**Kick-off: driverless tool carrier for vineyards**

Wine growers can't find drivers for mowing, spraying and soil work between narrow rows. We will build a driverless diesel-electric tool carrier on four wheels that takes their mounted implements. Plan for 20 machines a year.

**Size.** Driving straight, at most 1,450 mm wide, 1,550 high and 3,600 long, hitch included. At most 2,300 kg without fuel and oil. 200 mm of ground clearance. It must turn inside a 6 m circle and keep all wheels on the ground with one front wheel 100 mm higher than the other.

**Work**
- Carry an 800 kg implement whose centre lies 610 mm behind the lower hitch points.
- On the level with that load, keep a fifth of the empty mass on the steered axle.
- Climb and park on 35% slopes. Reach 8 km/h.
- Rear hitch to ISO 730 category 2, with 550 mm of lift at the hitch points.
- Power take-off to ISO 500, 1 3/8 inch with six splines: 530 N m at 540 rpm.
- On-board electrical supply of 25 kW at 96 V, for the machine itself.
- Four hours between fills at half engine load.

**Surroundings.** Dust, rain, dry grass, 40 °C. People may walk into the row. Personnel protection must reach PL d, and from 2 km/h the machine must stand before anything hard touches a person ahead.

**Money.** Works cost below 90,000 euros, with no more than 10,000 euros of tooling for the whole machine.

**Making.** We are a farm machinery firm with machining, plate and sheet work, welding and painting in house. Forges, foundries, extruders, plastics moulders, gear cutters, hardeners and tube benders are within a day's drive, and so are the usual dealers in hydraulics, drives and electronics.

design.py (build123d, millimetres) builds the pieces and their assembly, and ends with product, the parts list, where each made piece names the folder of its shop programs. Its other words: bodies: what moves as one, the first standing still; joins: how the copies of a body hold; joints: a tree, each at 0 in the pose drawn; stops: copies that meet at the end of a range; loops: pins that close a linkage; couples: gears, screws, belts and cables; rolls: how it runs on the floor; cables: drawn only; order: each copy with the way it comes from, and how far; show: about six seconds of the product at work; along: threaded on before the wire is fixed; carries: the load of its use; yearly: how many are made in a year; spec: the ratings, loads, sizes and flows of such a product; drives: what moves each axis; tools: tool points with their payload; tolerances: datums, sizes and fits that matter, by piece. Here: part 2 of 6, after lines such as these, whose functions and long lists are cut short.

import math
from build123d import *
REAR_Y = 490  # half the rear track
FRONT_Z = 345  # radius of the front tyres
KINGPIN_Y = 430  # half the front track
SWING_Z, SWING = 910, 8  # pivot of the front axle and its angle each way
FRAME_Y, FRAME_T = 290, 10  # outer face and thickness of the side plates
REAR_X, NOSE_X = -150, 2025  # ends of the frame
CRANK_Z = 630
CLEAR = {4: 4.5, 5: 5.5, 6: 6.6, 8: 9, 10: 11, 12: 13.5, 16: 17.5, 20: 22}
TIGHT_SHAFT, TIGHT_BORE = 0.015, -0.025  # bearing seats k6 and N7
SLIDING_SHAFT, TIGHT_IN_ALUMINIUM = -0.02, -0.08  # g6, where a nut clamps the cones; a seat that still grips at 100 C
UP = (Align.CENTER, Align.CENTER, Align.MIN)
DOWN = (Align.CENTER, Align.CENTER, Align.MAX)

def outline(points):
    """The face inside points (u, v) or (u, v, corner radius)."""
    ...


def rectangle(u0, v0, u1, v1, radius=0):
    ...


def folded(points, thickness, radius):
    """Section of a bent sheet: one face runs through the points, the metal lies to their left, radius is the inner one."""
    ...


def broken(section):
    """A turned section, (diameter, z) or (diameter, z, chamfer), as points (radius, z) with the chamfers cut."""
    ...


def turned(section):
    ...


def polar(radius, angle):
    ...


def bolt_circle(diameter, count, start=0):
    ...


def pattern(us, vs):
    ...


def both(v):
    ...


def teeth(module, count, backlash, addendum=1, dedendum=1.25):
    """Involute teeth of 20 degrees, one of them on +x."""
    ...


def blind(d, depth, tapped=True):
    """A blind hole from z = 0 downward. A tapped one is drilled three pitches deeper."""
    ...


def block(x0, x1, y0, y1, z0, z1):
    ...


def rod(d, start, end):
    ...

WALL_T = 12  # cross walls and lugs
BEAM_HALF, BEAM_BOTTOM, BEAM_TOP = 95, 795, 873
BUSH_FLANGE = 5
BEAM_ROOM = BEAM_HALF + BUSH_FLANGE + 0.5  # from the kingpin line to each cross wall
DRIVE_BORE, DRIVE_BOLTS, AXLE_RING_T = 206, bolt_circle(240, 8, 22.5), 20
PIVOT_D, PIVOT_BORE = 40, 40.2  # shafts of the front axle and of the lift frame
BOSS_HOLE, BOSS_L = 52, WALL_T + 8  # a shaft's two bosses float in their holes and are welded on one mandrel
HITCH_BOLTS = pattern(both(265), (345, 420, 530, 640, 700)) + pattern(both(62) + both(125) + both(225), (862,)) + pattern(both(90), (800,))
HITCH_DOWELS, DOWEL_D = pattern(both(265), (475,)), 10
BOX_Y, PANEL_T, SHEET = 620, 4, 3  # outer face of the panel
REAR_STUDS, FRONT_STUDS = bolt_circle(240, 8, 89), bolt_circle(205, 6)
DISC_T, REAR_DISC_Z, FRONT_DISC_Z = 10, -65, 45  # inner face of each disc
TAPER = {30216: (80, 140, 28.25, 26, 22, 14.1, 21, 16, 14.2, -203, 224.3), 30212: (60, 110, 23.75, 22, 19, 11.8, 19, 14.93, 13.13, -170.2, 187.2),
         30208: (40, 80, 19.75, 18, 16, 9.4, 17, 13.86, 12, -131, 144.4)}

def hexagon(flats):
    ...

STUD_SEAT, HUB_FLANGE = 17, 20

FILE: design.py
def tab_slot(cone, end):
    """The slot for that tongue, from under the cone to past the shaft's end: as a key's sizes, and its middle."""
    start, end = cone - 3.5, end + 6
    return (10, 8, end - start, 4), (start + end) / 2


def keyway(key, z, shaft):
    width, height, length, depth = key
    with BuildPart() as slot:
        with BuildSketch(Plane.YZ.offset(shaft / 2 - depth)), Locations((0, z)):
            SlotOverall(length, width, rotation=90)
        extrude(amount=height)
    return slot.part.solid()


def make_circlip(groove, width, thickness):
    with BuildPart() as clip:
        with Locations((0, width / 6)):
            Cylinder(groove / 2 + width * 5 / 6, thickness, align=UP)
        Hole(groove / 2)
        add(block(-0.7 * width, 0.7 * width, -groove, 0, 0, thickness), mode=Mode.SUBTRACT)
    return clip.part


def make_key(width, height, length, depth):
    with BuildPart() as key:
        with BuildSketch():
            SlotOverall(length, width)
        extrude(amount=height)
        chamfer(key.faces().sort_by(Axis.Z)[0].edges() + key.faces().sort_by(Axis.Z)[-1].edges(), 0.5)
    return key.part


def make_o_ring(bore, cord):
    with BuildPart() as ring:
        Torus((bore + cord) / 2, cord / 2)
    return ring.part


def make_lip_seal(shaft, outside, width):
    r, room = shaft / 2, (outside - shaft) / 2
    shape = [(0.93, 0), (1, 0.1), (1, 0.9), (0.93, 1), (0.75, 1), (0.72, 0.28), (0.34, 0.28), (0.36, 0.9), (0.25, 0.95), (0, 0.72), (0.2, 0.28), (0.22, 0)]
    with BuildPart() as seal:
        revolve(Plane.XZ * outline([(r + a * room, b * width) for a, b in shape]), Axis.Z)
    return seal.part


def spacer_section(size, cups):
    """Between two cones whose cups' backs lie so far apart. The nut clamps all three; the length is ground to the hub, for 0.05 of end play."""
    bore, _, whole, cone = TAPER[size][:4]
    length = cups + 2 * (whole - cone)
    return [(bore + 0.3, 0, 0.5), (bore + 10, 0, 0.5), (bore + 10, length, 0.5), (bore + 0.3, length, 0.5)]


def cone_spacer(section):
    with BuildPart() as spacer:
        revolve(turned(section), Axis.Z)
    return spacer.part


def make_bearing_cup(size):
    """Outer ring: its back lies on z = 0."""
    bore, outside, whole, inner, width, roller, count, angle, lean, apex, reach = TAPER[size]
    race = lambda z: 2 * (z - apex) * math.tan(math.radians(angle)) + 0.1
    with BuildPart() as cup:
        revolve(turned([(race(0), 0), (outside, 0, 1.5), (outside, width), (race(width), width)]), Axis.Z)
    return cup.part


def make_bearing_cone(size):
    """Inner ring with its rollers: its back lies at the bearing's whole width."""
    bore, outside, whole, width, outer, roller, count, angle, lean, apex, reach = TAPER[size]
    taper, long = math.radians(angle - lean), 0.68 * width
    race = lambda z: 2 * (z - apex) * math.tan(math.radians(lean) - taper) + 1
    low, high = whole - 0.89 * width, whole - 0.17 * width
    with BuildPart() as cone:
        revolve(turned([(bore, whole - width), (race(low) + 0.2 * roller, whole - width), (race(low) + 0.2 * roller, low - 0.6), (race(low), low - 0.6), (race(high), high + 1),
                        (race(high) + 0.6 * roller, high + 1), (race(high) + 0.6 * roller, whole), (bore, whole, 1.5)]), Axis.Z)
        with Locations(*[Rot(0, 0, 360 * k / count) * Pos(0, 0, apex) * Rot(0, lean, 0) * Pos(0, 0, reach) for k in range(count)]):
            Cone((reach - long / 2) * math.tan(taper), (reach + long / 2) * math.tan(taper), long)
    return cone.part


NEEDLE_BORE, NEEDLE_D, NEEDLE_L, NEEDLE, NEEDLES, NEEDLE_WALL = 25, 32, 20, 2.5, 26, 1  # HK2520


def make_needle_bearing_cup():
    with BuildPart() as cup:
        Cylinder(NEEDLE_D / 2, NEEDLE_L)
        fillet(cup.edges().filter_by(GeomType.CIRCLE), 0.8 * NEEDLE_WALL)  # drawn and rolled over
        Cylinder(NEEDLE_D / 2 - NEEDLE_WALL, NEEDLE_L - 2 * NEEDLE_WALL, mode=Mode.SUBTRACT)
        Cylinder(NEEDLE_BORE / 2 + 0.2 * NEEDLE, NEEDLE_L, mode=Mode.SUBTRACT)  # the lips keep the cage in
    return Pos(0, 0, NEEDLE_L / 2) * cup.part


def make_needle_bearing_cage():
    middle, room = (NEEDLE_BORE + NEEDLE) / 2, NEEDLE_L - 2 * NEEDLE_WALL
    with BuildPart() as needles:
        Cylinder(middle + 0.25 * NEEDLE, room - 0.2)
        Cylinder(middle - 0.2 * NEEDLE, room, mode=Mode.SUBTRACT)
        with PolarLocations(middle, NEEDLES):
            Cylinder(NEEDLE / 2 - 0.01, room - 0.4 * NEEDLE - 0.6)
    return Pos(0, 0, NEEDLE_L / 2) * needles.part


# ---------------------------------------------------------------- rear wheel drive; z is outward from the side plate
MODULE, SUN_TEETH, PLANET_TEETH, RING_TEETH, PLANETS = 2.5, 18, 22, 62, 4
BACKLASH, REDUCER = 0.2, 18
PLANET_ORBIT = MODULE * (SUN_TEETH + PLANET_TEETH) / 2
WHEEL_RATIO = REDUCER * RING_TEETH / SUN_TEETH
SPINDLE_SPLINE, SUN_SPLINE, SPLINE_PLAY = (2, 34), (1.5, 23), 0.08  # module and teeth
SPINDLE_FLANGE, SPINDLE_RECESS, SPINDLE_SEAL, CONE_1, CUP_2 = 18, 36, 110, 48, 98
CUP_1, CONE_2 = CONE_1 + TAPER[30216][2], CUP_2 + TAPER[30216][2]
CARRIER_Z, SPLINE_Z, CARRIER_TOP, SPINDLE_END = 142, 163, 185, 190
SPLINE_D, NECK_D, NECK_R = SPINDLE_SPLINE[0] * (SPINDLE_SPLINE[1] + 2), 62.8, 3  # the neck lets the hob run out
CLIP_SEAT, CARRIER_GROOVE = 59, (CARRIER_TOP - 0.1, CARRIER_TOP + 2.1)
CARRIER_D, CARRIER_FACE, POST_TOP_Z, CARRIER_PLATE_T, PLANET_ROOM = 146, 191, 255, 12, 64
HUB_FACE = REAR_Y - FRAME_Y + REAR_DISC_Z
BARREL_D, SPIGOT_D, SPIGOT_H, O_RING_D, SEAL_GROOVE = 196, 164, 8, 161, (2.5, 5.15)
RING_Z, RING_W = 183, 82
COVER_T, COVER_FLOOR, COVER_DISH, COVER_SINK, BUTTON_SHANK = 17, 5, 14, (14, 8.5), 12
TOW_BORE, TOW_RING_D, TOW_FLANGE, TOW_SCREWS, PULLER = 52, 49, 4, bolt_circle(64, 3, 90), (8, 14)  # with the cap off the sun shaft is pulled, and the wheel runs free of its brake
PLANET_Z, PLANET_W, WASHER_T, PIN_Z, PIN_D, PIN_HOLE = 193, 60, 1.5, 165, 25, 18
PIN_SEAT, PIN_TIP = PIN_HOLE + 0.04, PIN_HOLE - 0.02
POST_SCREWS, POST_DOWELS, POST_THREAD, PLATE_SINK = bolt_circle(128, PLANETS, 39), bolt_circle(128, PLANETS, 51), (8, 18), (14, 7.5)
RING_DOWELS, RING_DOWEL_HOLE = bolt_circle(178, 6), (8, 12)  # they carry the wheel's torque, and are set in the hub with anaerobic retaining compound
REAMER_WAY = (CLEAR[8], RING_W - RING_DOWEL_HOLE[1])  # from the cover's side to each dowel hole, so that the hardened ring is reamed together with its hub
FLANGE_SEAL = (90, 2.5)  # O-ring on the reducer's spigot
COVER_SCREWS, REDUCER_SCREWS = bolt_circle(178, 12, 15), bolt_circle(176, 6, 30)
PLUG_AT = polar(52, -60)
REAR_CONE_SEAT, REAR_CUP_SEAT = TAPER[30216][0] + SLIDING_SHAFT, TAPER[30216][1] + TIGHT_BORE

SPINDLE = [(90, -FRAME_T + 2, 0.3), (96, -FRAME_T + 2), (96, -FRAME_T), (DRIVE_BORE, -FRAME_T, 1), (DRIVE_BORE, 0), (270, 0, 0.5), (270, SPINDLE_FLANGE, 1), (SPINDLE_SEAL, SPINDLE_FLANGE), (SPINDLE_SEAL, CONE_1, 2),
           (REAR_CONE_SEAT, CONE_1), (REAR_CONE_SEAT, CONE_2 - 4, 1), (71, CONE_2 - 4), (71, CONE_2), (75, CONE_2, 0.5), (75, CARRIER_Z, 1.2),
           (NECK_D, CARRIER_Z), (NECK_D, SPLINE_Z), (SPLINE_D, SPLINE_Z), (SPLINE_D, CARRIER_GROOVE[0], 1), (CLIP_SEAT, CARRIER_GROOVE[0]), (CLIP_SEAT, CARRIER_GROOVE[1]), (62, CARRIER_GROOVE[1]),
           (62, SPINDLE_END, 0.5), (40, SPINDLE_END), (40, SPINDLE_RECESS), (60, SPINDLE_RECESS), (60, -FRAME_T + 5), (90, -FRAME_T + 5)]


def spigot(foot, way, bore=SPIGOT_D, ring=O_RING_D):
    """From the root of a spigot to its end: the O-ring's groove and the lead-in."""
    d, (near, far) = bore - 0.06, (foot + way * z for z in SEAL_GROOVE)
    return [(d, foot), (d, near), (ring, near), (ring, far), (d, far), (d, foot + way * SPIGOT_H, 0.8)]


REAR_HUB = [(REAR_CUP_SEAT, 34, 1), (170, 34, 2), (170, HUB_FACE - HUB_FLANGE), (272, HUB_FACE - HUB_FLANGE, 1), (272, HUB_FACE, 1), (BARREL_D, HUB_FACE), (BARREL_D, RING_Z, 0.5),
            *spigot(RING_Z, 1), (150, RING_Z + SPIGOT_H, 0.5), (150, CUP_2 + 28), (REAR_CUP_SEAT, CUP_2 + 28, 1), (REAR_CUP_SEAT, CUP_2), (128, CUP_2), (128, CUP_1), (REAR_CUP_SEAT, CUP_1)]
RING_BORE = MODULE * (RING_TEETH - 1.6)
RING_GEAR = [(SPIGOT_D, 0, 1), (BARREL_D, 0, 0.5), (BARREL_D, RING_W, 0.5), (SPIGOT_D, RING_W, 1), (SPIGOT_D, RING_W - SPIGOT_H - 0.5), (RING_BORE, RING_W - SPIGOT_H - 0.5),
             (RING_BORE, SPIGOT_H + 0.5), (SPIGOT_D, SPIGOT_H + 0.5)]
HUB_COVER = [(TOW_BORE, COVER_FLOOR), (150, COVER_FLOOR), (150, -SPIGOT_H, 0.5), *spigot(0, -1)[::-1], (BARREL_D, 0, 0.5), (BARREL_D, COVER_T, 1.5), (150, COVER_T, 1), (150, COVER_DISH),
             (TOW_BORE, COVER_DISH, 1)]
TOW_CAP = [(0, -SPIGOT_H), *spigot(0, -1, TOW_BORE, TOW_RING_D)[::-1], (76, 0), (76, TOW_FLANGE, 1), (44, TOW_FLANGE), (44, TOW_FLANGE + 3, 1), (0, TOW_FLANGE + 3)]
TOW_CAP_Z = RING_Z + RING_W + COVER_DISH
CARRIER_BORE = SPINDLE_SPLINE[0] * (SPINDLE_SPLINE[1] - 1.8)
CARRIER = [(70, CARRIER_Z), (80, CARRIER_Z, 0.5), (80, PIN_Z), (CARRIER_D, PIN_Z, 1), (CARRIER_D, POST_TOP_Z, 0.5), (76, POST_TOP_Z), (76, CARRIER_TOP - 0.2),
           (CARRIER_BORE, CARRIER_TOP - 0.2), (CARRIER_BORE, CARRIER_Z + NECK_R, 1), (70, CARRIER_Z + NECK_R)]
PIN_END = POST_TOP_Z + CARRIER_PLATE_T - 0.5
PLANET_PIN = [(0, PIN_Z), (PIN_SEAT, PIN_Z, 1), (PIN_SEAT, CARRIER_FACE), (PIN_D, CARRIER_FACE), (PIN_D, POST_TOP_Z, 1), (PIN_TIP, POST_TOP_Z), (PIN_TIP, PIN_END, 1), (0, PIN_END)]
PLANET_BORE = NEEDLE_D + TIGHT_BORE
PLANET = [(PLANET_BORE, 0, 0.5), (MODULE * (PLANET_TEETH + 2), 0), (MODULE * (PLANET_TEETH + 2), PLANET_W), (PLANET_BORE, PLANET_W, 0.5)]
SUN_FOOT, SUN_SPLINE_TOP, SUN_END = -8, 30, TOW_CAP_Z - SPIGOT_H - 3.5
SUN_NECK = 30  # it runs into the gear with a round corner
SUN_SHAFT = [(0, SUN_FOOT), (SUN_SPLINE[0] * (SUN_SPLINE[1] + 2), SUN_FOOT, 3), (SUN_SPLINE[0] * (SUN_SPLINE[1] + 2), SUN_SPLINE_TOP), (SUN_NECK, SUN_SPLINE_TOP), (SUN_NECK, PLANET_Z - 1),
             (MODULE * (SUN_TEETH + 2), PLANET_Z - 1), (MODULE * (SUN_TEETH + 2), PLANET_Z + PLANET_W + 1), (20, PLANET_Z + PLANET_W + 1), (20, SUN_END, 1), (0, SUN_END)]
THRUST_BUTTON = [(0, -3), (24, -3, 0.5), (24, 0), (BUTTON_SHANK + 0.04, 0), (BUTTON_SHANK + 0.04, 5, 0.5), (0, 5)]
SPINDLE_SPACER = spacer_section(30216, CUP_2 - CUP_1)
SPINDLE_SLOT = tab_slot(CONE_2, CARRIER_TOP)  # it runs on through the spline, so that the washer passes


def make_spindle_spacer():
    return cone_spacer(SPINDLE_SPACER)


def gaps(module, count, backlash=BACKLASH):
    """What hobbing takes from a blank."""
    return (Face(Wire.make_circle(module * (count + 2) / 2 + 1)) - teeth(module, count, backlash, addendum=1.05)).faces()[0]


def ring_teeth():
    return Rot(0, 0, 180 / RING_TEETH) * teeth(MODULE, RING_TEETH, -0.1, 1.25, 0.9)


def carrier_teeth():
    return teeth(*SPINDLE_SPLINE, 0, 1.15, 1)


def make_spindle():
    with BuildPart() as spindle:
        revolve(turned(SPINDLE), Axis.Z)
        fillet(spindle.edges().filter_by(GeomType.CIRCLE).filter_by_position(Axis.Z, CARRIER_Z - 0.1, CARRIER_Z + 0.1).sort_by(SortBy.RADIUS)[0], NECK_R)
        extrude(Plane.XY.offset(SPLINE_Z) * gaps(*SPINDLE_SPLINE, SPLINE_PLAY), CARRIER_TOP - SPLINE_Z, dir=(0, 0, 1), mode=Mode.SUBTRACT)
        add(keyway(*SPINDLE_SLOT, 75), mode=Mode.SUBTRACT)
        with Locations(*DRIVE_BOLTS):
            Hole(CLEAR[16] / 2)
        with Locations(*REDUCER_SCREWS):
            Hole(CLEAR[10] / 2)
    return spindle.part


def make_rear_hub():
    with BuildPart() as hub:
        revolve(turned(REAR_HUB), Axis.Z)
        with Locations(*REAR_STUDS):
            Hole(STUD_SEAT / 2)
        with Locations(Plane.XY.offset(RING_Z)):
            with Locations(*COVER_SCREWS):
                add(blind(8, 23), mode=Mode.SUBTRACT)
            with Locations(*RING_DOWELS):
                add(blind(*RING_DOWEL_HOLE, tapped=False), mode=Mode.SUBTRACT)
    return hub.part


def make_ring_gear():
    with BuildPart() as ring:
        revolve(turned(RING_GEAR), Axis.Z)
        extrude(ring_teeth(), RING_W, mode=Mode.SUBTRACT)
        with Locations(*COVER_SCREWS):
            Hole(CLEAR[8] / 2)
        with Locations(Plane.XY.offset(RING_W)), Locations(*RING_DOWELS):
            Hole(RING_DOWEL_HOLE[0] / 2)
            add(blind(*REAMER_WAY, tapped=False), mode=Mode.SUBTRACT)
    return ring.part


def make_hub_cover():
    with BuildPart() as cover:
        revolve(turned(HUB_COVER), Axis.Z)
        with Locations(Plane.XY.offset(COVER_T)), Locations(*COVER_SCREWS):
            CounterBoreHole(CLEAR[8] / 2, COVER_SINK[0] / 2, COVER_SINK[1])
        with Locations(PLUG_AT):
            Hole(16 / 2)  # M16 x 1.5
        with Locations(*TOW_SCREWS):
            Hole(5 / 2)
    return cover.part


def make_tow_cap():
    with BuildPart() as cap:
        revolve(turned(TOW_CAP), Axis.Z)
        with Locations(*TOW_SCREWS):
            Hole(CLEAR[5] / 2)
        with Locations(Location((0, 0, -SPIGOT_H), (180, 0, 0))):
            add(blind(BUTTON_SHANK, 6.5, tapped=False), mode=Mode.SUBTRACT)
    return cap.part


def make_carrier():
    """The planets run between its four posts, on pins that the carrier plate holds at their other end."""
    with BuildPart() as carrier:
        revolve(turned(CARRIER), Axis.Z)
        extrude(carrier_teeth(), CARRIER_TOP, mode=Mode.SUBTRACT)
        with Locations((0, 0, CARRIER_FACE)), PolarLocations(PLANET_ORBIT, PLANETS):
            Cylinder(PLANET_ROOM / 2, POST_TOP_Z, align=UP, mode=Mode.SUBTRACT)
            Hole(PIN_HOLE / 2, CARRIER_FACE - PIN_Z)
        with Locations(Plane.XY.offset(POST_TOP_Z)):
            with Locations(*POST_SCREWS):
                add(blind(*POST_THREAD), mode=Mode.SUBTRACT)
            with Locations(*POST_DOWELS):
                add(blind(*RING_DOWEL_HOLE, tapped=False), mode=Mode.SUBTRACT)
    return carrier.part


def make_carrier_plate():
    with BuildPart() as plate:
        Cylinder(CARRIER_D / 2, CARRIER_PLATE_T, align=UP)
        Hole(TOW_BORE / 2 + 1)
        with PolarLocations(PLANET_ORBIT, PLANETS):
            Hole(PIN_HOLE / 2)
        with Locations(*POST_DOWELS):
            Hole(RING_DOWEL_HOLE[0] / 2)
        with Locations(Plane.XY.offset(CARRIER_PLATE_T)), Locations(*POST_SCREWS):
            CounterBoreHole(CLEAR[8] / 2, PLATE_SINK[0] / 2, PLATE_SINK[1])
    return plate.part


def make_planet_pin():
    with BuildPart() as pin:
        revolve(turned(PLANET_PIN), Axis.Z)
    return pin.part


def make_planet():
    with BuildPart() as planet:
        revolve(turned(PLANET), Axis.Z)
        extrude(gaps(MODULE, PLANET_TEETH), PLANET_W, dir=(0, 0, 1), mode=Mode.SUBTRACT)
    return planet.part


def make_sun_shaft():
    with BuildPart() as shaft:
        revolve(turned(SUN_SHAFT), Axis.Z)
        fillet(shaft.edges().filter_by(GeomType.CIRCLE).filter_by_position(Axis.Z, PLANET_Z - 1.1, PLANET_Z - 0.9).sort_by(SortBy.RADIUS)[0], NECK_R)
        extrude(Plane.XY.offset(SUN_FOOT) * gaps(*SUN_SPLINE, SPLINE_PLAY), SUN_SPLINE_TOP - SUN_FOOT, dir=(0, 0, 1), mode=Mode.SUBTRACT)
        extrude(Plane.XY.offset(PLANET_Z - 1) * gaps(MODULE, SUN_TEETH), PLANET_W + 2, dir=(0, 0, 1), mode=Mode.SUBTRACT)
        with Locations((0, 0, SUN_END)):
            add(blind(*PULLER), mode=Mode.SUBTRACT)
    return shaft.part


def make_thrust_button():
    with BuildPart() as button:
        revolve(turned(THRUST_BUTTON), Axis.Z)
    return button.part


def make_oil_plug():
    with BuildPart() as plug:
        revolve(turned([(0, -12), (16, -12, 1), (16, 0), (21, 0), (21, 3, 0.5), (0, 3)]), Axis.Z)
        extrude(Plane.XY.offset(3) * hexagon(8), -7.5, mode=Mode.SUBTRACT)
    return plug.part


def make_breather():
    with BuildPart() as breather:
        revolve(turned([(6, -12), (16, -12, 1), (16, 0), (21, 0), (21, 8), (12, 8), (12, 10), (20, 10), (20, 18, 2), (0, 18), (0, 8), (6, 8)]), Axis.Z)
    return breather.part


# The bought gearmotor behind the spindle
REDUCER_FLANGE, MOTOR_FRONT, MOTOR_BACK, BRAKE_BACK, ENCODER_BACK = -24, -100, -220, -266, -280
JACKET_STUBS = [(30, y, MOTOR_BACK - 14) for y in both(86)]  # where the coolant hoses end


def make_traction_reducer():
    with BuildPart() as case:
        revolve(turned([(56.2, -FRAME_T + 4), (89.9, -FRAME_T + 4, 0.5), (89.9, -FRAME_T), (200, -FRAME_T), (200, REDUCER_FLANGE, 1), (136, REDUCER_FLANGE), (136, MOTOR_FRONT),
                        (30.2, MOTOR_FRONT), (30.2, -70.2), (110, -70.2), (110, -29.8), (56.2, -29.8)]), Axis.Z)
        with Locations(*REDUCER_SCREWS):
            Hole(10 / 2)
    return case.part


def make_traction_output():
    with BuildPart() as sleeve:
        revolve(turned([(0, -70), (108, -70), (108, -30), (56, -30), (56, SUN_SPLINE_TOP, 1), (0, SUN_SPLINE_TOP)]), Axis.Z)
        extrude(Plane.XY.offset(SUN_FOOT - 0.2) * teeth(*SUN_SPLINE, 0, 1.15, 1), 50, mode=Mode.SUBTRACT)
    return sleeve.part


def make_traction_stator():
    with BuildPart() as stator:
        revolve(turned([(30.2, MOTOR_FRONT), (200, MOTOR_FRONT, 2), (200, MOTOR_BACK, 2), (30.2, MOTOR_BACK), (30.2, MOTOR_BACK + 14), (121, MOTOR_BACK + 14),
                        (121, MOTOR_FRONT - 14), (30.2, MOTOR_FRONT - 14)]), Axis.Z)
        for x, y, z in JACKET_STUBS:
            add([rod(20, (0, y, MOTOR_BACK), (0, y, z - 10)), rod(16, (0, y, z), (x, y, z))])
        add(block(76, 90, -46, 46, MOTOR_BACK - 28, MOTOR_BACK))  # a socket for each core
    return stator.part


def make_traction_rotor():
    with BuildPart() as rotor:
        revolve(turned([(0, -70.5), (30, -70.5), (30, MOTOR_FRONT - 15), (120, MOTOR_FRONT - 15), (120, MOTOR_BACK + 15), (30, MOTOR_BACK + 15), (30, MOTOR_BACK - 8),
                        (124, MOTOR_BACK - 8), (124, MOTOR_BACK - 16), (30, MOTOR_BACK - 16), (30, BRAKE_BACK + 1), (10, BRAKE_BACK + 1), (10, ENCODER_BACK + 4), (0, ENCODER_BACK + 4)]), Axis.Z)
    return rotor.part


def make_traction_brake():
    with BuildPart() as brake:
        revolve(turned([(30.4, MOTOR_BACK), (148, MOTOR_BACK), (148, BRAKE_BACK, 3), (30.4, BRAKE_BACK), (30.4, MOTOR_BACK - 16.2), (128, MOTOR_BACK - 16.2),
                        (128, MOTOR_BACK - 7.8), (30.4, MOTOR_BACK - 7.8)]), Axis.Z)
    return brake.part


def make_traction_encoder():
    with BuildPart() as encoder:
        revolve(turned([(10.2, BRAKE_BACK), (58, BRAKE_BACK), (58, ENCODER_BACK, 1), (0, ENCODER_BACK), (0, ENCODER_BACK + 3.5), (10.2, ENCODER_BACK + 3.5)]), Axis.Z)
    return encoder.part


# ---------------------------------------------------------------- front axle
ARM_HALF, ARM_T, ARM_TOP, ARM_OUT, ARM_CHAMFER = 105, 20, 753, 200, 85  # ARM_OUT: from the kingpin to the outer face
ARM_BEND = 32  # inner radius that 20 mm plate bears
DOUBLER_HALF, DOUBLER_FOOT = ARM_HALF - 12, ARM_HALF - 4
STUB_Y = ARM_OUT - ARM_T - 10  # the doubler runs on, milled to 10, under the stub axle's flange, so that no weld lies across the arm
SCARF = [(STUB_Y, 535), (ARM_OUT - 2 * ARM_T, 605)]
STUB_BOLTS, KINGPIN_BOLTS = bolt_circle(180, 8, 22.5), bolt_circle(130, 8, 22.5)
HOUSING_D, HOUSING_TOP, HOUSING_BOLTS = 136, BEAM_TOP + 12, bolt_circle(160, 4, 45)
LOWER_CONE, UPPER_CONE = 800, 876
LOWER_CUP, UPPER_CUP = LOWER_CONE + TAPER[30212][2], UPPER_CONE - TAPER[30212][2]
BUSH_D, BUSH_L, PIVOT_TUBE_D, GREASE_ROOM = 50, 24, 68, 48
STEER_RATIO, SERVO_Z, STEER_TOP = 256, 926, 956
PILOT_D, NUT_THREAD, KINGPIN_TEETH_Z, KINGPIN_TOP = 25, 15, 914, 949
KINGPIN_FLANGE = 20
KINGPIN_SPLINE = (1.5, 24)
KINGPIN_END = KINGPIN_SPLINE[0] * (KINGPIN_SPLINE[1] + 2)
CONE_SEAT, CUP_SEAT = TAPER[30212][0] + SLIDING_SHAFT, TAPER[30212][1] + TIGHT_BORE


def nut_end(cone):
    """A shaft's end for a 30212 bearing and its KM11 nut: seat, relief and M55 x 2."""
    return [(CONE_SEAT, cone - 4, 1), (51, cone - 4), (51, cone), (55, cone, 0.5), (55, cone + NUT_THREAD, 1.5)]


KINGPIN = [(0, ARM_TOP - 8), (PILOT_D - 0.1, ARM_TOP - 8, 1), (PILOT_D - 0.1, ARM_TOP), (170, ARM_TOP, 1), (170, ARM_TOP + KINGPIN_FLANGE, 1.5), (90, ARM_TOP + KINGPIN_FLANGE), (90, LOWER_CONE, 2),
           (CONE_SEAT, LOWER_CONE), *nut_end(UPPER_CONE), (32, UPPER_CONE + NUT_THREAD), (32, KINGPIN_TEETH_Z), (KINGPIN_END, KINGPIN_TEETH_Z), (KINGPIN_END, KINGPIN_TOP, 2.5), (0, KINGPIN_TOP)]
KINGPIN_HOUSING = [(CUP_SEAT, 787, 1), (HOUSING_D, 787, 1), (HOUSING_D, BEAM_TOP), (184, BEAM_TOP, 0.5), (184, HOUSING_TOP, 0.5), (CUP_SEAT, HOUSING_TOP, 1), (CUP_SEAT, UPPER_CUP),
                   (100, UPPER_CUP), (100, LOWER_CUP), (CUP_SEAT, LOWER_CUP)]
BUSH_SEAT, BUSH_BORE = BUSH_D + 0.09, PIVOT_D + 0.18  # pressing takes 0.08 off the bore
BUSH = [(BUSH_BORE, 0, 0.5), (62, 0, 0.5), (62, BUSH_FLANGE), (BUSH_SEAT, BUSH_FLANGE), (BUSH_SEAT, BUSH_L, 0.8), (BUSH_BORE, BUSH_L, 0.5)]
PIVOT_TUBE = [(GREASE_ROOM, -BEAM_HALF, 2.5), (PIVOT_TUBE_D, -BEAM_HALF, 1), (PIVOT_TUBE_D, BEAM_HALF, 1), (GREASE_ROOM, BEAM_HALF, 2.5)]
# Stub axle and hub: z is inward from the doubler's milled face
STUB_CONE_1, STUB_CONE_2 = 60, 190
STUB_CUP_1, STUB_CUP_2 = STUB_CONE_1 + TAPER[30212][2], STUB_CONE_2 - TAPER[30212][2]
FRONT_FACE, FRONT_HUB_END = STUB_Y - FRONT_DISC_Z - DISC_T, 208
CAP_SCREWS = bolt_circle(125, 4, 45)
STUB_FLANGE, BRAKE_PILOT, HUB_NOSE = 16, 140, 46
BRAKE_D, BRAKE_END, BRAKE_THREAD, BRAKE_DOWELS = 224, 80, 22, bolt_circle(130, 6)  # the stub axle's bolts hold the brake, and the dowels turn its rotor
DRIVE_HOLE = 8.5  # its pilot alone centres the rotor, so the dowels have room; they are hardened, and one alone bears the brake's 18.5 kN
BRAKE_DOWEL, BRAKE_DOWEL_OUT = (8, 30), 10  # ISO 8734 m6, and how far it stands out of the hub
BRAKE_DOWEL_HOLE = (BRAKE_DOWEL[0] - 0.02, BRAKE_DOWEL[1] - BRAKE_DOWEL_OUT + 2)  # tight and deep, as the hub alone holds the dowels and their load reverses
BRAKE_PORT = (0, BRAKE_D / 2 + 16, 32)
STUB_AXLE = [(0, -8), (PILOT_D - 0.1, -8, 1), (PILOT_D - 0.1, 0), (206, 0, 1), (206, STUB_FLANGE, 1), (BRAKE_PILOT - 0.1, STUB_FLANGE), (BRAKE_PILOT - 0.1, STUB_FLANGE + 5), (100, 38), (90, 38),
             (90, STUB_CONE_1, 2), (CONE_SEAT, STUB_CONE_1), *nut_end(STUB_CONE_2), (0, STUB_CONE_2 + NUT_THREAD)]

FRONT_HUB = [(CUP_SEAT, HUB_NOSE, 1), (150, HUB_NOSE, 1), (150, BRAKE_END + 2), (170, FRONT_FACE - HUB_FLANGE), (240, FRONT_FACE - HUB_FLANGE, 2), (240, FRONT_FACE, 1), (160.6, FRONT_FACE), (160.6, FRONT_FACE + 14, 2),
             (140, FRONT_FACE + 14), (140, FRONT_HUB_END, 1), (CUP_SEAT, FRONT_HUB_END, 1), (CUP_SEAT, STUB_CUP_2), (100, STUB_CUP_2), (100, STUB_CUP_1), (CUP_SEAT, STUB_CUP_1)]
KINGPIN_SPACER, STUB_SPACER = spacer_section(30212, UPPER_CUP - LOWER_CUP), spacer_section(30212, STUB_CUP_2 - STUB_CUP_1)
KINGPIN_SLOT, STUB_SLOT = (tab_slot(cone, cone + NUT_THREAD) for cone in (UPPER_CONE, STUB_CONE_2))


def make_kingpin_spacer():
    return cone_spacer(KINGPIN_SPACER)


def make_stub_spacer():
    return cone_spacer(STUB_SPACER)


def arm_section(inset, drop, tail):
    corner = inset * math.tan(math.radians(22.5))
    return folded([(ARM_OUT - inset, drop), (ARM_OUT - inset, ARM_TOP - ARM_CHAMFER - corner), (ARM_OUT - ARM_CHAMFER - corner, ARM_TOP - inset), (-tail, ARM_TOP - inset)], ARM_T, ARM_BEND)


def round_foot(radius):
    return Plane.XZ * outline([(-radius, FRONT_Z - radius, radius), (radius, FRONT_Z - radius, radius), (radius, ARM_TOP), (-radius, ARM_TOP)])


def make_steering_arm():
    """The kingpin stands on the z axis, and y points outboard."""
    with BuildPart() as arm:
        extrude(Plane.YZ * arm_section(0, FRONT_Z - ARM_HALF, 95), ARM_HALF, both=True)
        extrude(round_foot(ARM_HALF), ARM_OUT, both=True, mode=Mode.INTERSECT)
        extrude(outline([(-ARM_HALF, -95, 60), (ARM_HALF, -95, 60), (ARM_HALF, ARM_OUT), (-ARM_HALF, ARM_OUT)]), ARM_TOP, mode=Mode.INTERSECT)
        with Locations((0, 0, ARM_TOP)):
            Hole(PILOT_D / 2, ARM_T + 1)
            with Locations(*KINGPIN_BOLTS):
                Hole(CLEAR[12] / 2, ARM_T + 1)
        with Locations(Plane.XZ.offset(-ARM_OUT)), Locations((0, FRONT_Z)), Locations(*STUB_BOLTS):
            Hole(CLEAR[12] / 2, ARM_T + 1)
    return arm.part


def doubler_blank():
    with BuildPart() as doubler:
        extrude(Plane.YZ * arm_section(ARM_T, FRONT_Z - ARM_HALF, 83), DOUBLER_HALF, both=True)
        extrude(outline([(-DOUBLER_HALF, -83, 48), (DOUBLER_HALF, -83, 48), (DOUBLER_HALF, ARM_OUT), (-DOUBLER_HALF, ARM_OUT)]), ARM_TOP, mode=Mode.INTERSECT)
        extrude(round_foot(DOUBLER_FOOT), ARM_OUT, both=True, mode=Mode.INTERSECT)
        with Locations((0, 0, ARM_TOP - ARM_T)), Locations(*KINGPIN_BOLTS):
            Hole(CLEAR[12] / 2, ARM_T + 1)
        with Locations(Plane.XZ.offset(ARM_T - ARM_OUT)), Locations((0, FRONT_Z)):
            Hole(PILOT_D / 2, ARM_T + 1)
            with Locations(*STUB_BOLTS):
                Hole(CLEAR[12] / 2, ARM_T + 1)
    return doubler.part


def make_arm_doubler():
    with BuildPart() as doubler:
        add(doubler_blank())
        extrude(Plane.YZ * outline([(STUB_Y, 0), *SCARF, (SCARF[1][0], 0)]), ARM_HALF, both=True, mode=Mode.SUBTRACT)
    return doubler.part


def make_kingpin():
    with BuildPart() as kingpin:
        revolve(turned(KINGPIN), Axis.Z)
        with Locations(*KINGPIN_BOLTS):
            Hole(12 / 2, UPPER_CONE)
        extrude(Plane.XY.offset(KINGPIN_TEETH_Z) * gaps(*KINGPIN_SPLINE, SPLINE_PLAY), KINGPIN_TOP - KINGPIN_TEETH_Z, dir=(0, 0, 1), mode=Mode.SUBTRACT)
        add(keyway(*KINGPIN_SLOT, 55), mode=Mode.SUBTRACT)
    return kingpin.part


def make_kingpin_housing():
    with BuildPart() as housing:
        revolve(turned(KINGPIN_HOUSING), Axis.Z)
        with Locations(*HOUSING_BOLTS):
            Hole(CLEAR[12] / 2, 2 * HOUSING_TOP)
    return housing.part


def make_stub_axle():
    with BuildPart() as stub:
        revolve(turned(STUB_AXLE), Axis.Z)
        with Locations(*STUB_BOLTS):
            Hole(CLEAR[12] / 2)
        add(keyway(*STUB_SLOT, 55), mode=Mode.SUBTRACT)
    return stub.part


def make_front_brake():
    with BuildPart() as brake:
        revolve(turned([(BRAKE_PILOT, STUB_FLANGE, 1), (BRAKE_D - 18, STUB_FLANGE), (BRAKE_D, STUB_FLANGE + 9), (BRAKE_D, BRAKE_END, 3), (166.4, BRAKE_END), (166.4, 72.2), (204, 72.2),
                        (204, 47.8), (166.4, 47.8), (166.4, HUB_NOSE - 11.2), (BRAKE_PILOT, HUB_NOSE - 11.2)]), Axis.Z)
        add(rod(12, (0, BRAKE_D / 2 - 4, BRAKE_PORT[2]), BRAKE_PORT))  # hose end
        with Locations(*STUB_BOLTS):
            Cylinder(12 / 2, STUB_FLANGE + BRAKE_THREAD, align=UP, mode=Mode.SUBTRACT)
    return brake.part


def make_front_brake_rotor():  # its discs are drawn as one
    with BuildPart() as rotor:
        revolve(turned([(114, HUB_NOSE - 11), (166, HUB_NOSE - 11), (166, 48), (200, 48), (200, 72), (166, 72), (166, BRAKE_END), (150.1, BRAKE_END, 1), (150.1, HUB_NOSE), (114, HUB_NOSE)]), Axis.Z)
        with Locations(*BRAKE_DOWELS):
            Hole(DRIVE_HOLE / 2, BRAKE_END)
    return rotor.part


def make_front_hub():
    with BuildPart() as hub:
        revolve(turned(FRONT_HUB), Axis.Z)
        with Locations(*FRONT_STUDS):
            Hole(STUD_SEAT / 2, FRONT_HUB_END)
        with Locations(Plane.XY.offset(FRONT_HUB_END)), Locations(*CAP_SCREWS):
            add(blind(6, 12), mode=Mode.SUBTRACT)
        with Locations(Plane.XY.offset(HUB_NOSE)), Locations(*BRAKE_DOWELS), Locations(Rot(180, 0, 0)):
            add(blind(*BRAKE_DOWEL_HOLE, tapped=False), mode=Mode.SUBTRACT)
    return hub.part


def make_hub_cap():
    with BuildPart() as cap:
        Cylinder(70, SHEET, align=UP)
        with Locations(*CAP_SCREWS):
            Hole(CLEAR[6] / 2)
    return cap.part


def make_beam_plate():
    with BuildPart() as plate:
        extrude(rectangle(WALL_T - BEAM_HALF, -KINGPIN_Y - 85, BEAM_HALF - WALL_T, KINGPIN_Y + 85, 20), WALL_T)
        with Locations(*pattern((0,), both(KINGPIN_Y))):
            Hole(HOUSING_D / 2 + 0.2)
            with Locations(*HOUSING_BOLTS):
                Hole(12 / 2)
    return plate.part


def make_beam_web():
    end = KINGPIN_Y + 60
    with BuildPart() as web:
        extrude(outline([(-end, BEAM_BOTTOM), (end, BEAM_BOTTOM), (end, BEAM_TOP), (150, BEAM_TOP, 80), (0, SWING_Z + 62, 55), (-150, BEAM_TOP, 80), (-end, BEAM_TOP)]), WALL_T)
        with Locations((0, SWING_Z)):
            Hole(PIVOT_TUBE_D / 2 + 0.2)
    return web.part


def make_pivot_tube():
    with BuildPart() as tube:
        revolve(turned(PIVOT_TUBE), Axis.Z)
        with Locations(Pos(0, 0, BEAM_HALF), Location((0, 0, -BEAM_HALF), (180, 0, 0))):
            Cylinder(BUSH_D / 2, BUSH_L, align=DOWN, mode=Mode.SUBTRACT)
        add(rod(6, (0, 0, 0), (0, PIVOT_TUBE_D, 0)), mode=Mode.SUBTRACT)  # grease nipple
    return tube.part


def make_pivot_bush():
    with BuildPart() as bush:
        revolve(turned(BUSH), Axis.Z)
    return bush.part


SHAFT_THREAD, SHAFT_LEAD = (12, 24), (0.9, 2)  # the lead-in at each end: off the diameter, and its length


def shaft_section(length):
    end = [(PIVOT_D, length / 2 - SHAFT_LEAD[1]), (PIVOT_D - SHAFT_LEAD[0], length / 2), (0, length / 2)]
    return [*[(d, -z) for d, z in end[::-1]], *end]


def pivot_shaft(length):
    with BuildPart() as shaft:
        revolve(turned(shaft_section(length)), Axis.Z)
        with Locations(Pos(0, 0, length / 2), Location((0, 0, -length / 2), (180, 0, 0))):
            add(blind(*SHAFT_THREAD), mode=Mode.SUBTRACT)
    return shaft.part


AXLE_SHAFT = 2 * (BEAM_ROOM + BOSS_L)


def make_axle_shaft():
    return pivot_shaft(AXLE_SHAFT)


def make_shaft_cap():
    with BuildPart() as cap:
        Cylinder(30, 6, align=UP)
        Hole(CLEAR[12] / 2)
    return cap.part


# The bought steering servo, which lies inboard along the beam
def make_steering_reducer():
    with BuildPart() as case:
        revolve(turned([(100, HOUSING_TOP - 3), (109.9, HOUSING_TOP - 3, 0.5), (109.9, HOUSING_TOP), (184, HOUSING_TOP), (184, HOUSING_TOP + 12, 1), (132, HOUSING_TOP + 12),
                        (132, STEER_TOP, 3), (0, STEER_TOP), (0, STEER_TOP - 3.8), (70.2, STEER_TOP - 3.8), (70.2, 944.2), (112, 944.2), (112, 903.8), (70.2, 903.8), (70.2, 893), (100, 893)]), Axis.Z)
        add(rod(56, (0, -58, SERVO_Z), (0, -120, SERVO_Z)))
        add(block(-40, 40, -130, -118, SERVO_Z - 40, SERVO_Z + 40))
        add(rod(19.2, (0, -50, SERVO_Z), (0, -130, SERVO_Z)), mode=Mode.SUBTRACT)
        with Locations(*HOUSING_BOLTS):
            Hole(CLEAR[12] / 2, 2 * HOUSING_TOP)
    return case.part


def make_steering_output():
    with BuildPart() as output:
        revolve(turned([(0, 894), (70, 894), (70, 904), (110, 904), (110, 944), (70, 944), (70, STEER_TOP - 4), (0, STEER_TOP - 4)]), Axis.Z)
        extrude(teeth(*KINGPIN_SPLINE, 0, 1.15, 1), KINGPIN_TOP + 0.5, mode=Mode.SUBTRACT)
    return output.part


def make_steering_stator():
    with BuildPart() as stator:
        add(block(-40, 40, -310, -130, SERVO_Z - 40, SERVO_Z + 40))
        chamfer(stator.edges().filter_by(Axis.Y), 9)
        add(rod(19.2, (0, -130, SERVO_Z), (0, -262, SERVO_Z)), mode=Mode.SUBTRACT)
        add(rod(45, (0, -145, SERVO_Z), (0, -240, SERVO_Z)), mode=Mode.SUBTRACT)
        add(rod(20, (0, -310, SERVO_Z + 15), (0, -324, SERVO_Z + 15)))  # hybrid socket for power, brake and bus
    return stator.part


def make_steering_rotor():
    with BuildPart() as rotor:
        add(rod(19, (0, -55.5, SERVO_Z), (0, -261.5, SERVO_Z)))
        add(rod(44, (0, -145.5, SERVO_Z), (0, -239.5, SERVO_Z)))
    return rotor.part


def make_steering_encoder():
    with BuildPart() as encoder:
        revolve(turned([(0, STEER_TOP), (58, STEER_TOP), (58, STEER_TOP + 18, 2), (0, STEER_TOP + 18)]), Axis.Z)
    return encoder.part


# Implements need a narrow headstock and a short cardan shaft; the PTO is cut out while the links stand more than 25 degrees above level
HITCH_X = REAR_X - WALL_T  # outer face of the hitch plate
LIFT_AT, LINK, LINK_ANGLE = (-210, 325), 580, 32.5  # pivot, its distance from the balls, and the links' rise
LIFT_RANGE = (-52, 19)
LINK_Y, LINK_T, CYLINDER_Y, EYE_W = 204, 20, 172, 30  # LINK_Y: inner face
ROD_EYE, EYE_PIN = (150, -15), 25  # ROD_EYE: along the link, and above it
PIN_TIGHT = EYE_PIN + 0.045
SPRING_PIN = (6, 40, 1.2)  # ISO 8752: diameter, length and wall
TOP_TAIL, ROD_TAIL, CROSS_HOLE = 40, 16, 12  # how far each pin stands out past its grip, and from its end to the cross hole
LINCH_PIN, LINCH_HEAD, LINCH_RING, LINCH_HOLE = (6, 42), (10.5, 9), (48, 3.4), 6.5  # DIN 11023: pin, head, the ring with its wire, and the hole for it
TOP_LINK_HOLES = [(-205, 882), (-225, 780)]  # room for an eye 80 across
CYLINDER_TOP, CYLINDER_CLOSED, STROKE, CYLINDER_PORTS = (-252, 840), 405, 200, (60, 291)
HOOK_BOLTS, DOUBLER_T, HOOK_T = [(405, 0), (462, 0)], 10, 32
HOOK_TAIL, STRAPS, STRAP_W, CHEEK_T = 318, (332, 366, 433.5), 18, 6  # along the link
LUG_Y = LINK_Y + LINK_T + BUSH_FLANGE + 0.5
LIFT_SHAFT = 2 * (LUG_Y + BOSS_L)
LINK_PLANE = Plane((LIFT_AT[0], 0, LIFT_AT[1]), (polar(-1, LINK_ANGLE)[0], 0, polar(1, LINK_ANGLE)[1]), (0, 1, 0))  # x along the links, y above them
PTO_Z = CRANK_Z - 135
CASE_BOLTS = pattern(both(120), (381,)) + pattern(both(112), (580, 640, 700))
CASE_DOWELS = pattern(both(92), (610,))  # to the hitch plate and to the cover
SENSOR_AT, SENSOR_SCREWS = (250, 0), pattern(both(30), (0,))  # inside the right link
LINK_EDGE, BRACE_T = -46, 10  # the straight lower edge of links and ears, and the brace under it
STATION_AT, STATION_SCREWS = (-254, 765), pattern(both(20), both(27))  # the rear stop button


def clevis_pin(grip, tail):
    """Tight under its head, so that it stands still and the cylinder's eye turns."""
    free = EYE_PIN - 0.1
    return [(0, 8), (34, 8, 2), (34, 0), (PIN_TIGHT, 0), (PIN_TIGHT, -WALL_T + 2), (free, -WALL_T + 1), (free, -grip - tail, 3), (0, -grip - tail)]


TOP_GRIP, ROD_GRIP = EYE_W + 2 + 2 * WALL_T, LINK_Y + LINK_T - CYLINDER_Y + EYE_W / 2 + 1 + WALL_T


def make_hitch_plate():
    with BuildPart() as plate:
        extrude(outline([(-FRAME_Y, 275, 25), (FRAME_Y, 275, 25), (FRAME_Y, 890, 15), (90, 890, 20), (60, 912, 20), (-60, 912, 20), (-90, 890, 20), (-FRAME_Y, 890, 15)]), WALL_T)
        with Locations((0, CRANK_Z)):
            Hole(36)
        with Locations(*HITCH_BOLTS):
            Hole(CLEAR[12] / 2)
        with Locations(*CASE_BOLTS):
            Hole(12 / 2)
        with Locations(*HITCH_DOWELS, *CASE_DOWELS):
            Hole(DOWEL_D / 2)
        with Locations(STATION_AT), Locations(*STATION_SCREWS):
            Hole(4 / 2)
    return plate.part


def make_cylinder_lug():
    x, z = CYLINDER_TOP
    with BuildPart() as lug:
        extrude(outline([(HITCH_X, z - 68), (HITCH_X, z + 10), (x - 34, z + 43, 34), (x - 34, z - 31, 28), (HITCH_X - 30, z - 40, 30)]), WALL_T)  # it lets a top link pin pass
        with Locations(CYLINDER_TOP):
            Hole(EYE_PIN / 2)
    return lug.part


def make_top_link_plate():
    with BuildPart() as plate:
        extrude(outline([(HITCH_X, 730), (HITCH_X, 912), (-234, 912, 10), (-234, 818, 20), (-280, 752, 6), (-280, 730, 4)]), WALL_T)
        with Locations(*TOP_LINK_HOLES):
            Hole(25.7 / 2)  # ISO 730 category 2 upper hitch point
    return plate.part


def make_pivot_lug():
    x, z = LIFT_AT
    with BuildPart() as lug:
        extrude(outline([(HITCH_X, z - 42), (HITCH_X, z + 75), (x - 42, z + 26, 36), (x - 42, z - 42, 36)]), WALL_T)
        with Locations(LIFT_AT):
            Hole(BOSS_HOLE / 2)
    return lug.part


def make_lower_link():
    with BuildPart() as link:
        extrude(outline([(-40, LINK_EDGE, 46), (492, LINK_EDGE, 12), (492, 46, 12), (350, 64, 300), (-40, 40, 38)]), LINK_T)
        Hole(BUSH_D / 2)
        with Locations(ROD_EYE):
            Hole(EYE_PIN / 2)
        with Locations(*HOOK_BOLTS):
            Hole(20 / 2)
        with Locations(SENSOR_AT), Locations(*SENSOR_SCREWS):
            Hole(6 / 2)
    return link.part


def make_hook_plate():
    with BuildPart() as plate:
        extrude(rectangle(300, -34, 484, 36, 8), DOUBLER_T)
        with Locations(*HOOK_BOLTS):
            Hole(CLEAR[20] / 2)
    return plate.part


def make_link_cheek():
    with BuildPart() as cheek:
        extrude(outline([(HOOK_TAIL, -36, 35), (484, -36, 6), (484, 36, 6), (HOOK_TAIL, 36, 35)]), CHEEK_T)
    return cheek.part


def make_hook_strap():
    half, height = 36.5, DOUBLER_T + HOOK_T + 2
    with BuildPart() as strap:
        extrude(Plane.YZ * folded([(-half, 0), (-half, height), (half, height), (half, 0)], 3, 3), STRAP_W / 2, both=True)
    return strap.part


TUBE_D, TUBE_WALL = 70, 8


def make_cross_tube():
    with BuildPart() as tube:
        Cylinder(TUBE_D / 2, 2 * LINK_Y)
        Hole(TUBE_D / 2 - TUBE_WALL)
        add(rod(6, (0, 0, 0), (TUBE_D, 0, 0)), mode=Mode.SUBTRACT)  # grease nipple for both bushes
    return tube.part


def make_link_ear():
    with BuildPart() as ear:
        extrude(outline([(-41, LINK_EDGE, 46), (ROD_EYE[0] + 30, LINK_EDGE, 20), (ROD_EYE[0] + 30, 10, 28), (-41, 49, 41)]), WALL_T)
        Hole(TUBE_D / 2 + 0.2)
        with Locations(ROD_EYE):
            Hole(EYE_PIN / 2)
    return ear.part


def make_link_brace():  # it takes the side loads off the links' weak axis, and leaves the cardan shaft its room between them
    edge = LINK_Y + LINK_T - 6
    left = [(10, edge, 5), (478, edge, 5), (478, LINK_Y - 14, 12), (135, 115, 90)]
    with BuildPart() as brace:
        extrude(outline([*left, *[(p[0], -p[1], *p[2:]) for p in left[::-1]]]), BRACE_T)
    return brace.part


BOSS_H = LINK_Y - CYLINDER_Y - EYE_W / 2 - 1
PIN_BOSS = [(25.4, 0, 0.5), (48, 0, 1), (48, BOSS_H, 1), (25.4, BOSS_H, 0.5)]


def make_pin_boss():
    with BuildPart() as boss:
        revolve(turned(PIN_BOSS), Axis.Z)
    return boss.part


def make_lift_shaft():
    return pivot_shaft(LIFT_SHAFT)


def cylinder_pin(grip, tail, hole):
    with BuildPart() as pin:
        revolve(turned(clevis_pin(grip, tail)), Axis.Z)
        with Locations(Location((0, 0, CROSS_HOLE - grip - tail), (0, 90, 0))):
            Hole(hole / 2)
    return pin.part


def make_top_pin():
    return cylinder_pin(TOP_GRIP, TOP_TAIL, LINCH_HOLE)


def make_rod_pin():
    return cylinder_pin(ROD_GRIP, ROD_TAIL, SPRING_PIN[0])


def make_spring_pin():
    d, length, wall = SPRING_PIN
    with BuildPart() as pin:
        with Locations((0, 0, -length / 2)):
            Cylinder(d / 2, length)
            chamfer(pin.edges().filter_by(GeomType.CIRCLE), 1.3, wall / 2)
            Cylinder(d / 2 - wall, length, mode=Mode.SUBTRACT)
        with Locations((0, -d / 2, -length / 2)):
            Box(0.12 * d, d, length, mode=Mode.SUBTRACT)
    return pin.part


def make_linch_pin():
    (d, length), (head, tall) = LINCH_PIN, LINCH_HEAD
    with BuildPart() as pin:
        Cylinder(head / 2, tall, align=UP)
        fillet(pin.edges().filter_by(GeomType.CIRCLE).sort_by(Axis.Z)[-1], 0.25 * head)
        Cylinder(d / 2, length, align=DOWN)
        chamfer(pin.edges().filter_by(GeomType.CIRCLE).sort_by(Axis.Z)[0], 0.6 * d, 0.25 * d)
        add(rod(LINCH_RING[1] + 0.3, (-head, 0, tall / 2), (head, 0, tall / 2)), mode=Mode.SUBTRACT)
    return pin.part


def make_linch_ring():
    """Snapped shut over the end of the pin that it keeps."""
    outside, wire = LINCH_RING
    radius, out = (outside - wire) / 2, (LINCH_HEAD[0] + wire) / 2
    drop = radius + math.sqrt(radius ** 2 - out ** 2)
    lean = math.degrees(math.asin((LINCH_PIN[0] + wire + 0.1) / 2 / drop))
    with BuildPart() as ring:
        with BuildLine(Plane.XZ) as way:
            Line((0.5, 0), (out, 0))
            ThreePointArc((out, 0), (0, -drop), (-out, 0))
            Line((-out, 0), (-0.5, 0))
            fillet([v for v in way.vertices() if abs(v.X) > 1], 1.5 * wire)
        with BuildSketch(Plane((0.5, 0, 0), z_dir=(1, 0, 0))):
            Circle(wire / 2)
        sweep(path=way.wires()[0])
    return Pos(0, 0, LINCH_HEAD[1] / 2) * Rot(lean, 0, 0) * ring.part


def make_quick_hook():
    """The seat of the category 2 ball, 56 across, lies at the origin; y is up."""
    tail = HOOK_TAIL - LINK
    with BuildPart() as hook:
        extrude(outline([(tail, -30, 8), (-90, -36, 60), (-30, -64, 50), (50, -48, 50), (46, 24, 4), (32, 24, 3), (28.5, 0), (-28.5, 0), (-24, 40, 8), (-40, 58, 12), (-84, 56, 20), (-104, 32, 20), (tail, 30, 8)]), HOOK_T)
        Hole(28.5)
        with Locations(*[(u - LINK, v) for u, v in HOOK_BOLTS]):
            Hole(CLEAR[20] / 2)
        add(block(-62, -18, 50, 64, 10, HOOK_T - 10))  # latch lever
        with Locations((-68, 76, HOOK_T / 2)):
            Torus(16, 2.5)  # its pull ring
    return hook.part


def cylinder_eye(x, neck):
    with BuildPart() as eye:
        with Locations(Location((x, 0, 0), (90, 0, 0))):
            Cylinder(25, EYE_W)
        with Locations((x + neck / 2, 0, 0)):
            Box(abs(neck), EYE_W, 40)
        with Locations(Location((x, 0, 0), (90, 0, 0))):
            Hole(12.6)
    return eye.part


def make_cylinder_barrel():
    with BuildPart() as barrel:
        revolve(outline(broken([(0, 42), (60, 42, 2), (60, 364, 2), (30.1, 364), (30.1, 296), (50, 296), (50, 56), (0, 56)])).rotate(Axis.Z, -90), Axis.X)
        for x in CYLINDER_PORTS:
            add(rod(24.7, (x, 0, 26), (x, 0, 40)))
            add(rod(16.7, (x, 0, 28), (x, 0, 40)), mode=Mode.SUBTRACT)
        add(cylinder_eye(0, 42))
    return barrel.part


def make_cylinder_rod():
    with BuildPart() as piston:
        add(rod(49.9, (56, 0, 0), (96, 0, 0)))
        add(rod(30, (56, 0, 0), (CYLINDER_CLOSED - 27, 0, 0)))
        add(cylinder_eye(CYLINDER_CLOSED, -29))
    return piston.part


ELBOW_END = (-60, 0, 50)


def make_hose_elbow():
    """G 3/8 stud along -z; the hose leaves toward -x."""
    with BuildPart() as elbow:
        extrude(hexagon(22), 8)
        add(rod(16.7, (0, 0, -10), (0, 0, 0)))
        add(rod(17, (0, 0, 8), (0, 0, 40)))
        with Locations((0, 0, 40)):
            Sphere(11)
        add(rod(16, (0, 0, 40), (-24, 0, 44)))
        add(rod(19, (-18, 0, 43), ELBOW_END))
    return elbow.part


# ---------------------------------------------------------------- PTO drop box; z is rearward from the hitch plate, y is up
PTO_MODULE, PINION_TEETH, WHEEL_TEETH = 3, 18, 72
CASE_H, CASE_FLOOR, LID_T, CASE_HALF = 78, 28, 30, 135
CASE_OUTLINE = (-CASE_HALF, 366, CASE_HALF, 722, 20)
CASE_ROOM = ((PTO_Z, 116), (CRANK_Z, 48))  # height and radius of the room for each gear
DOWEL_HOLE, PTO_SEAL = (DOWEL_D, 17), (35, 52, 7)
COVER_DOWEL_HOLE = (DOWEL_D + 0.03, DOWEL_HOLE[1])  # the dowels stay in the case, and the cover slides on and off them
CASE_SEAL, CASE_GROOVE = 4, (5, 3.1)  # cord, and width and depth of its groove
SUMP, SUMP_CORNER, SUMP_Z = [(-92, 378), (92, 378), (120, 410), (120, 445), (-120, 445), (-120, 410)], 12, (8, CASE_H + 18)  # in case and cover: 1.1 l of synthetic oil
SEAL_LINE = [(95, 371.5, 18), (126.5, 407.5, 18), (126.5, 523, 116)]  # up its one side; it closes over the pinion
CASE_PLUGS, BREATHER_AT, SHIM_T = [(0, 388), (80, 456)], (-80, 555), 0.5  # drain and oil level; the shims set the bearings' play
FRONT_CUP, REAR_CUP = 11, CASE_H + 19
RELIEF, CLAW, CLAWS = (71, 3), 28, both(25.5)  # behind each cup: room for the cage, and two notches for a puller
FRONT_CONE, REAR_CONE = FRONT_CUP + TAPER[30208][2], REAR_CUP - TAPER[30208][2]
PTO_CONE_SEAT, PTO_CUP_SEAT = TAPER[30208][0] + TIGHT_SHAFT, TAPER[30208][1] + TIGHT_IN_ALUMINIUM
GEAR_Z, GEAR_W, WHEEL_SEAT, WHEEL_TOP, WHEEL_KEYWAY = 36, 34, 46, 73, 26.8
INPUT_D, INPUT_END, STUB_END, STUB_SPLINE = 35, -62, 198, 76
INPUT_KEY, INPUT_KEY_Z, WHEEL_KEY, WHEEL_KEY_Z = (10, 8, 32, 5), -40, (14, 9, 40, 5.5), 52  # DIN 6885: width, height, length and depth in the shaft
SHIELD_ROOM, SHIELD_DROP, SHIELD_REACH, SHIELD_T, FOOT_PLATE_T = 125, 35, 104, 4, 6  # ISO 500 master shield: from the axis to roof and cheeks, and to their lower edge
SHIELD_BOLTS, SHIELD_THREAD = pattern(both(62), (600, 645, 690)), (12, 17)
SPLINES, SPLINE_W, SPLINE_ROOT = 6, 8.7, 14.2  # ISO 500 type 1: 1 3/8 inch
SPLINE_FLOOR = 2 * (SPLINE_ROOT - SPLINE_W) * math.tan(math.pi / SPLINES)
SPLINE_RELIEF = (STUB_END - STUB_SPLINE - 8, STUB_END - STUB_SPLINE)
LOCK_GROOVE, WHEEL_FIT = (STUB_END - 42, STUB_END - 34), WHEEL_SEAT + 0.04  # ISO 500: the yoke's pin locks 38 from the end
PINION_D, WHEEL_D = PTO_MODULE * (PINION_TEETH + 2), PTO_MODULE * (WHEEL_TEETH + 2)
PINION = [(0, INPUT_END), (INPUT_D, INPUT_END, 1.5), (INPUT_D, FRONT_CUP + 1), (PTO_CONE_SEAT, FRONT_CUP + 1, 0.5), (PTO_CONE_SEAT, FRONT_CONE), (46, FRONT_CONE), (46, GEAR_Z - 1),
          (PINION_D, GEAR_Z - 1), (PINION_D, GEAR_Z + GEAR_W + 1), (46, GEAR_Z + GEAR_W + 1), (46, REAR_CONE), (PTO_CONE_SEAT, REAR_CONE), (PTO_CONE_SEAT, REAR_CUP - 2, 1), (0, REAR_CUP - 2)]
PTO_SHAFT = [(0, FRONT_CUP + 2), (PTO_CONE_SEAT, FRONT_CUP + 2, 1), (PTO_CONE_SEAT, FRONT_CONE + 0.3), (WHEEL_FIT, FRONT_CONE + 0.3, 0.5), (WHEEL_FIT, WHEEL_TOP),
             (54, WHEEL_TOP), (54, REAR_CONE), (PTO_CONE_SEAT, REAR_CONE), (PTO_CONE_SEAT, REAR_CUP - 1, 0.5), (35, REAR_CUP - 1), (35, SPLINE_RELIEF[0]), (28, SPLINE_RELIEF[0]),
             (28, SPLINE_RELIEF[1]), (34.9, SPLINE_RELIEF[1]), (34.9, LOCK_GROOVE[0], 1.5), (29.4, LOCK_GROOVE[0]), (29.4, LOCK_GROOVE[1]), (34.9, LOCK_GROOVE[1], 1.5), (34.9, STUB_END, 2), (0, STUB_END)]
PTO_WHEEL = [(WHEEL_SEAT, FRONT_CONE, 0.5), (58, FRONT_CONE), (58, FRONT_CONE + 2), (76, FRONT_CONE + 2, 1), (76, GEAR_Z), (WHEEL_D, GEAR_Z), (WHEEL_D, GEAR_Z + GEAR_W),
             (76, GEAR_Z + GEAR_W), (76, WHEEL_TOP), (WHEEL_SEAT, WHEEL_TOP, 0.5)]


def round_gears(gap):
    """The seal's line round both gears and the sump, moved outward by gap."""
    line = outline([*SEAL_LINE, (0, 742, 56), *[(-x, y, r) for x, y, r in SEAL_LINE[::-1]]])
    face = Face(line.outer_wire().offset_2d(gap)) if gap else line
    return face if face.normal_at().Z > 0 else -face


def sump_outline():
    return outline([(*corner, SUMP_CORNER) for corner in SUMP])


def sump():
    with BuildPart() as room:
        extrude(Plane.XY.offset(SUMP_Z[0]) * sump_outline(), SUMP_Z[1] - SUMP_Z[0])
    return room.part


def cup_reliefs(low):
    with BuildPart() as room, Locations(*[(0, z, low) for z, radius in CASE_ROOM]):
        Cylinder(RELIEF[0] / 2, RELIEF[1], align=UP)
        with Locations(*pattern(CLAWS, (0,))):
            Cylinder(CLAW / 2, RELIEF[1], align=UP)
    return room.part


def make_case_seal():
    """It is stretched round the inner wall of its groove."""
    way = round_gears((CASE_SEAL - CASE_GROOVE[0]) / 2).outer_wire()
    with BuildPart() as seal:
        with BuildSketch(Plane(way @ 0, z_dir=way % 0)):
            Circle(CASE_SEAL / 2)
        sweep(path=way)
    return seal.part


def make_pto_case():
    with BuildPart() as case:
        extrude(rectangle(*CASE_OUTLINE), CASE_H)
        for z, radius in CASE_ROOM:
            with Locations((0, z, CASE_FLOOR)):
                Cylinder(radius, CASE_H, align=UP, mode=Mode.SUBTRACT)
            with Locations((0, z, FRONT_CUP)):
                Cylinder(PTO_CUP_SEAT / 2, CASE_H, align=UP, mode=Mode.SUBTRACT)
        add(sump(), mode=Mode.SUBTRACT)
        add(cup_reliefs(FRONT_CUP - RELIEF[1]), mode=Mode.SUBTRACT)
        width, depth = CASE_GROOVE
        extrude(Plane.XY.offset(CASE_H) * (round_gears(width / 2) - round_gears(-width / 2)), depth, dir=(0, 0, -1), mode=Mode.SUBTRACT)
        with Locations((0, CRANK_Z)):
            Hole(PTO_SEAL[1] / 2)
        with Locations(*CASE_BOLTS):
            Hole(CLEAR[12] / 2)
        with Locations(*CASE_DOWELS), Locations(Pos(0, 0, CASE_H), Rot(180, 0, 0)):
            add(blind(*DOWEL_HOLE, tapped=False), mode=Mode.SUBTRACT)
    return case.part


def make_pto_cover():
    with BuildPart() as cover:
        extrude(Plane.XY.offset(CASE_H) * rectangle(*CASE_OUTLINE), LID_T)
        with Locations(*[(0, z) for z, radius in CASE_ROOM]):
            Cylinder(PTO_CUP_SEAT / 2, REAR_CUP + SHIM_T, align=UP, mode=Mode.SUBTRACT)
        add(sump(), mode=Mode.SUBTRACT)
        add(cup_reliefs(REAR_CUP + SHIM_T), mode=Mode.SUBTRACT)
        with Locations(*CASE_PLUGS, BREATHER_AT):
            Hole(16 / 2, 2 * REAR_CUP)  # M16 x 1.5
        with Locations((0, PTO_Z)):
            Hole(PTO_SEAL[1] / 2, 2 * REAR_CUP)
        with Locations(*CASE_BOLTS):
            Hole(CLEAR[12] / 2, 2 * REAR_CUP)
        with Locations(Plane.XY.offset(CASE_H)), Locations(*CASE_DOWELS), Locations(Rot(180, 0, 0)):
            add(blind(*COVER_DOWEL_HOLE, tapped=False), mode=Mode.SUBTRACT)
        with Locations(Plane.XY.offset(CASE_H + LID_T)), Locations(*SHIELD_BOLTS):
            add(blind(*SHIELD_THREAD), mode=Mode.SUBTRACT)
    return cover.part


def make_shield_foot():
    half, roof = SHIELD_ROOM + SHIELD_T, PTO_Z + SHIELD_ROOM + SHIELD_T
    edge = [(82, 582, 6), (82, 596, 4), (half, 596, 4), (half, roof + 2, 4), (82, roof + 2, 4), (82, 712, 6)]
    with BuildPart() as foot:
        extrude(outline([*edge, *[(-p[0], *p[1:]) for p in edge[::-1]]]), FOOT_PLATE_T)
        with Locations(*SHIELD_BOLTS):
            Hole(CLEAR[12] / 2)
    return foot.part


def make_pto_shield():
    half, roof, low, length = SHIELD_ROOM, PTO_Z + SHIELD_ROOM, PTO_Z - SHIELD_DROP, SHIELD_REACH - FOOT_PLATE_T
    with BuildPart() as shield:
        extrude(folded([(-half, low), (-half, roof), (half, roof), (half, low)], SHIELD_T, 5), length)
        extrude(Plane.YZ * outline([(low, 0), (roof + 10, 0), (roof + 10, length), (low, length, 35)]), 2 * half, both=True, mode=Mode.INTERSECT)
    return shield.part
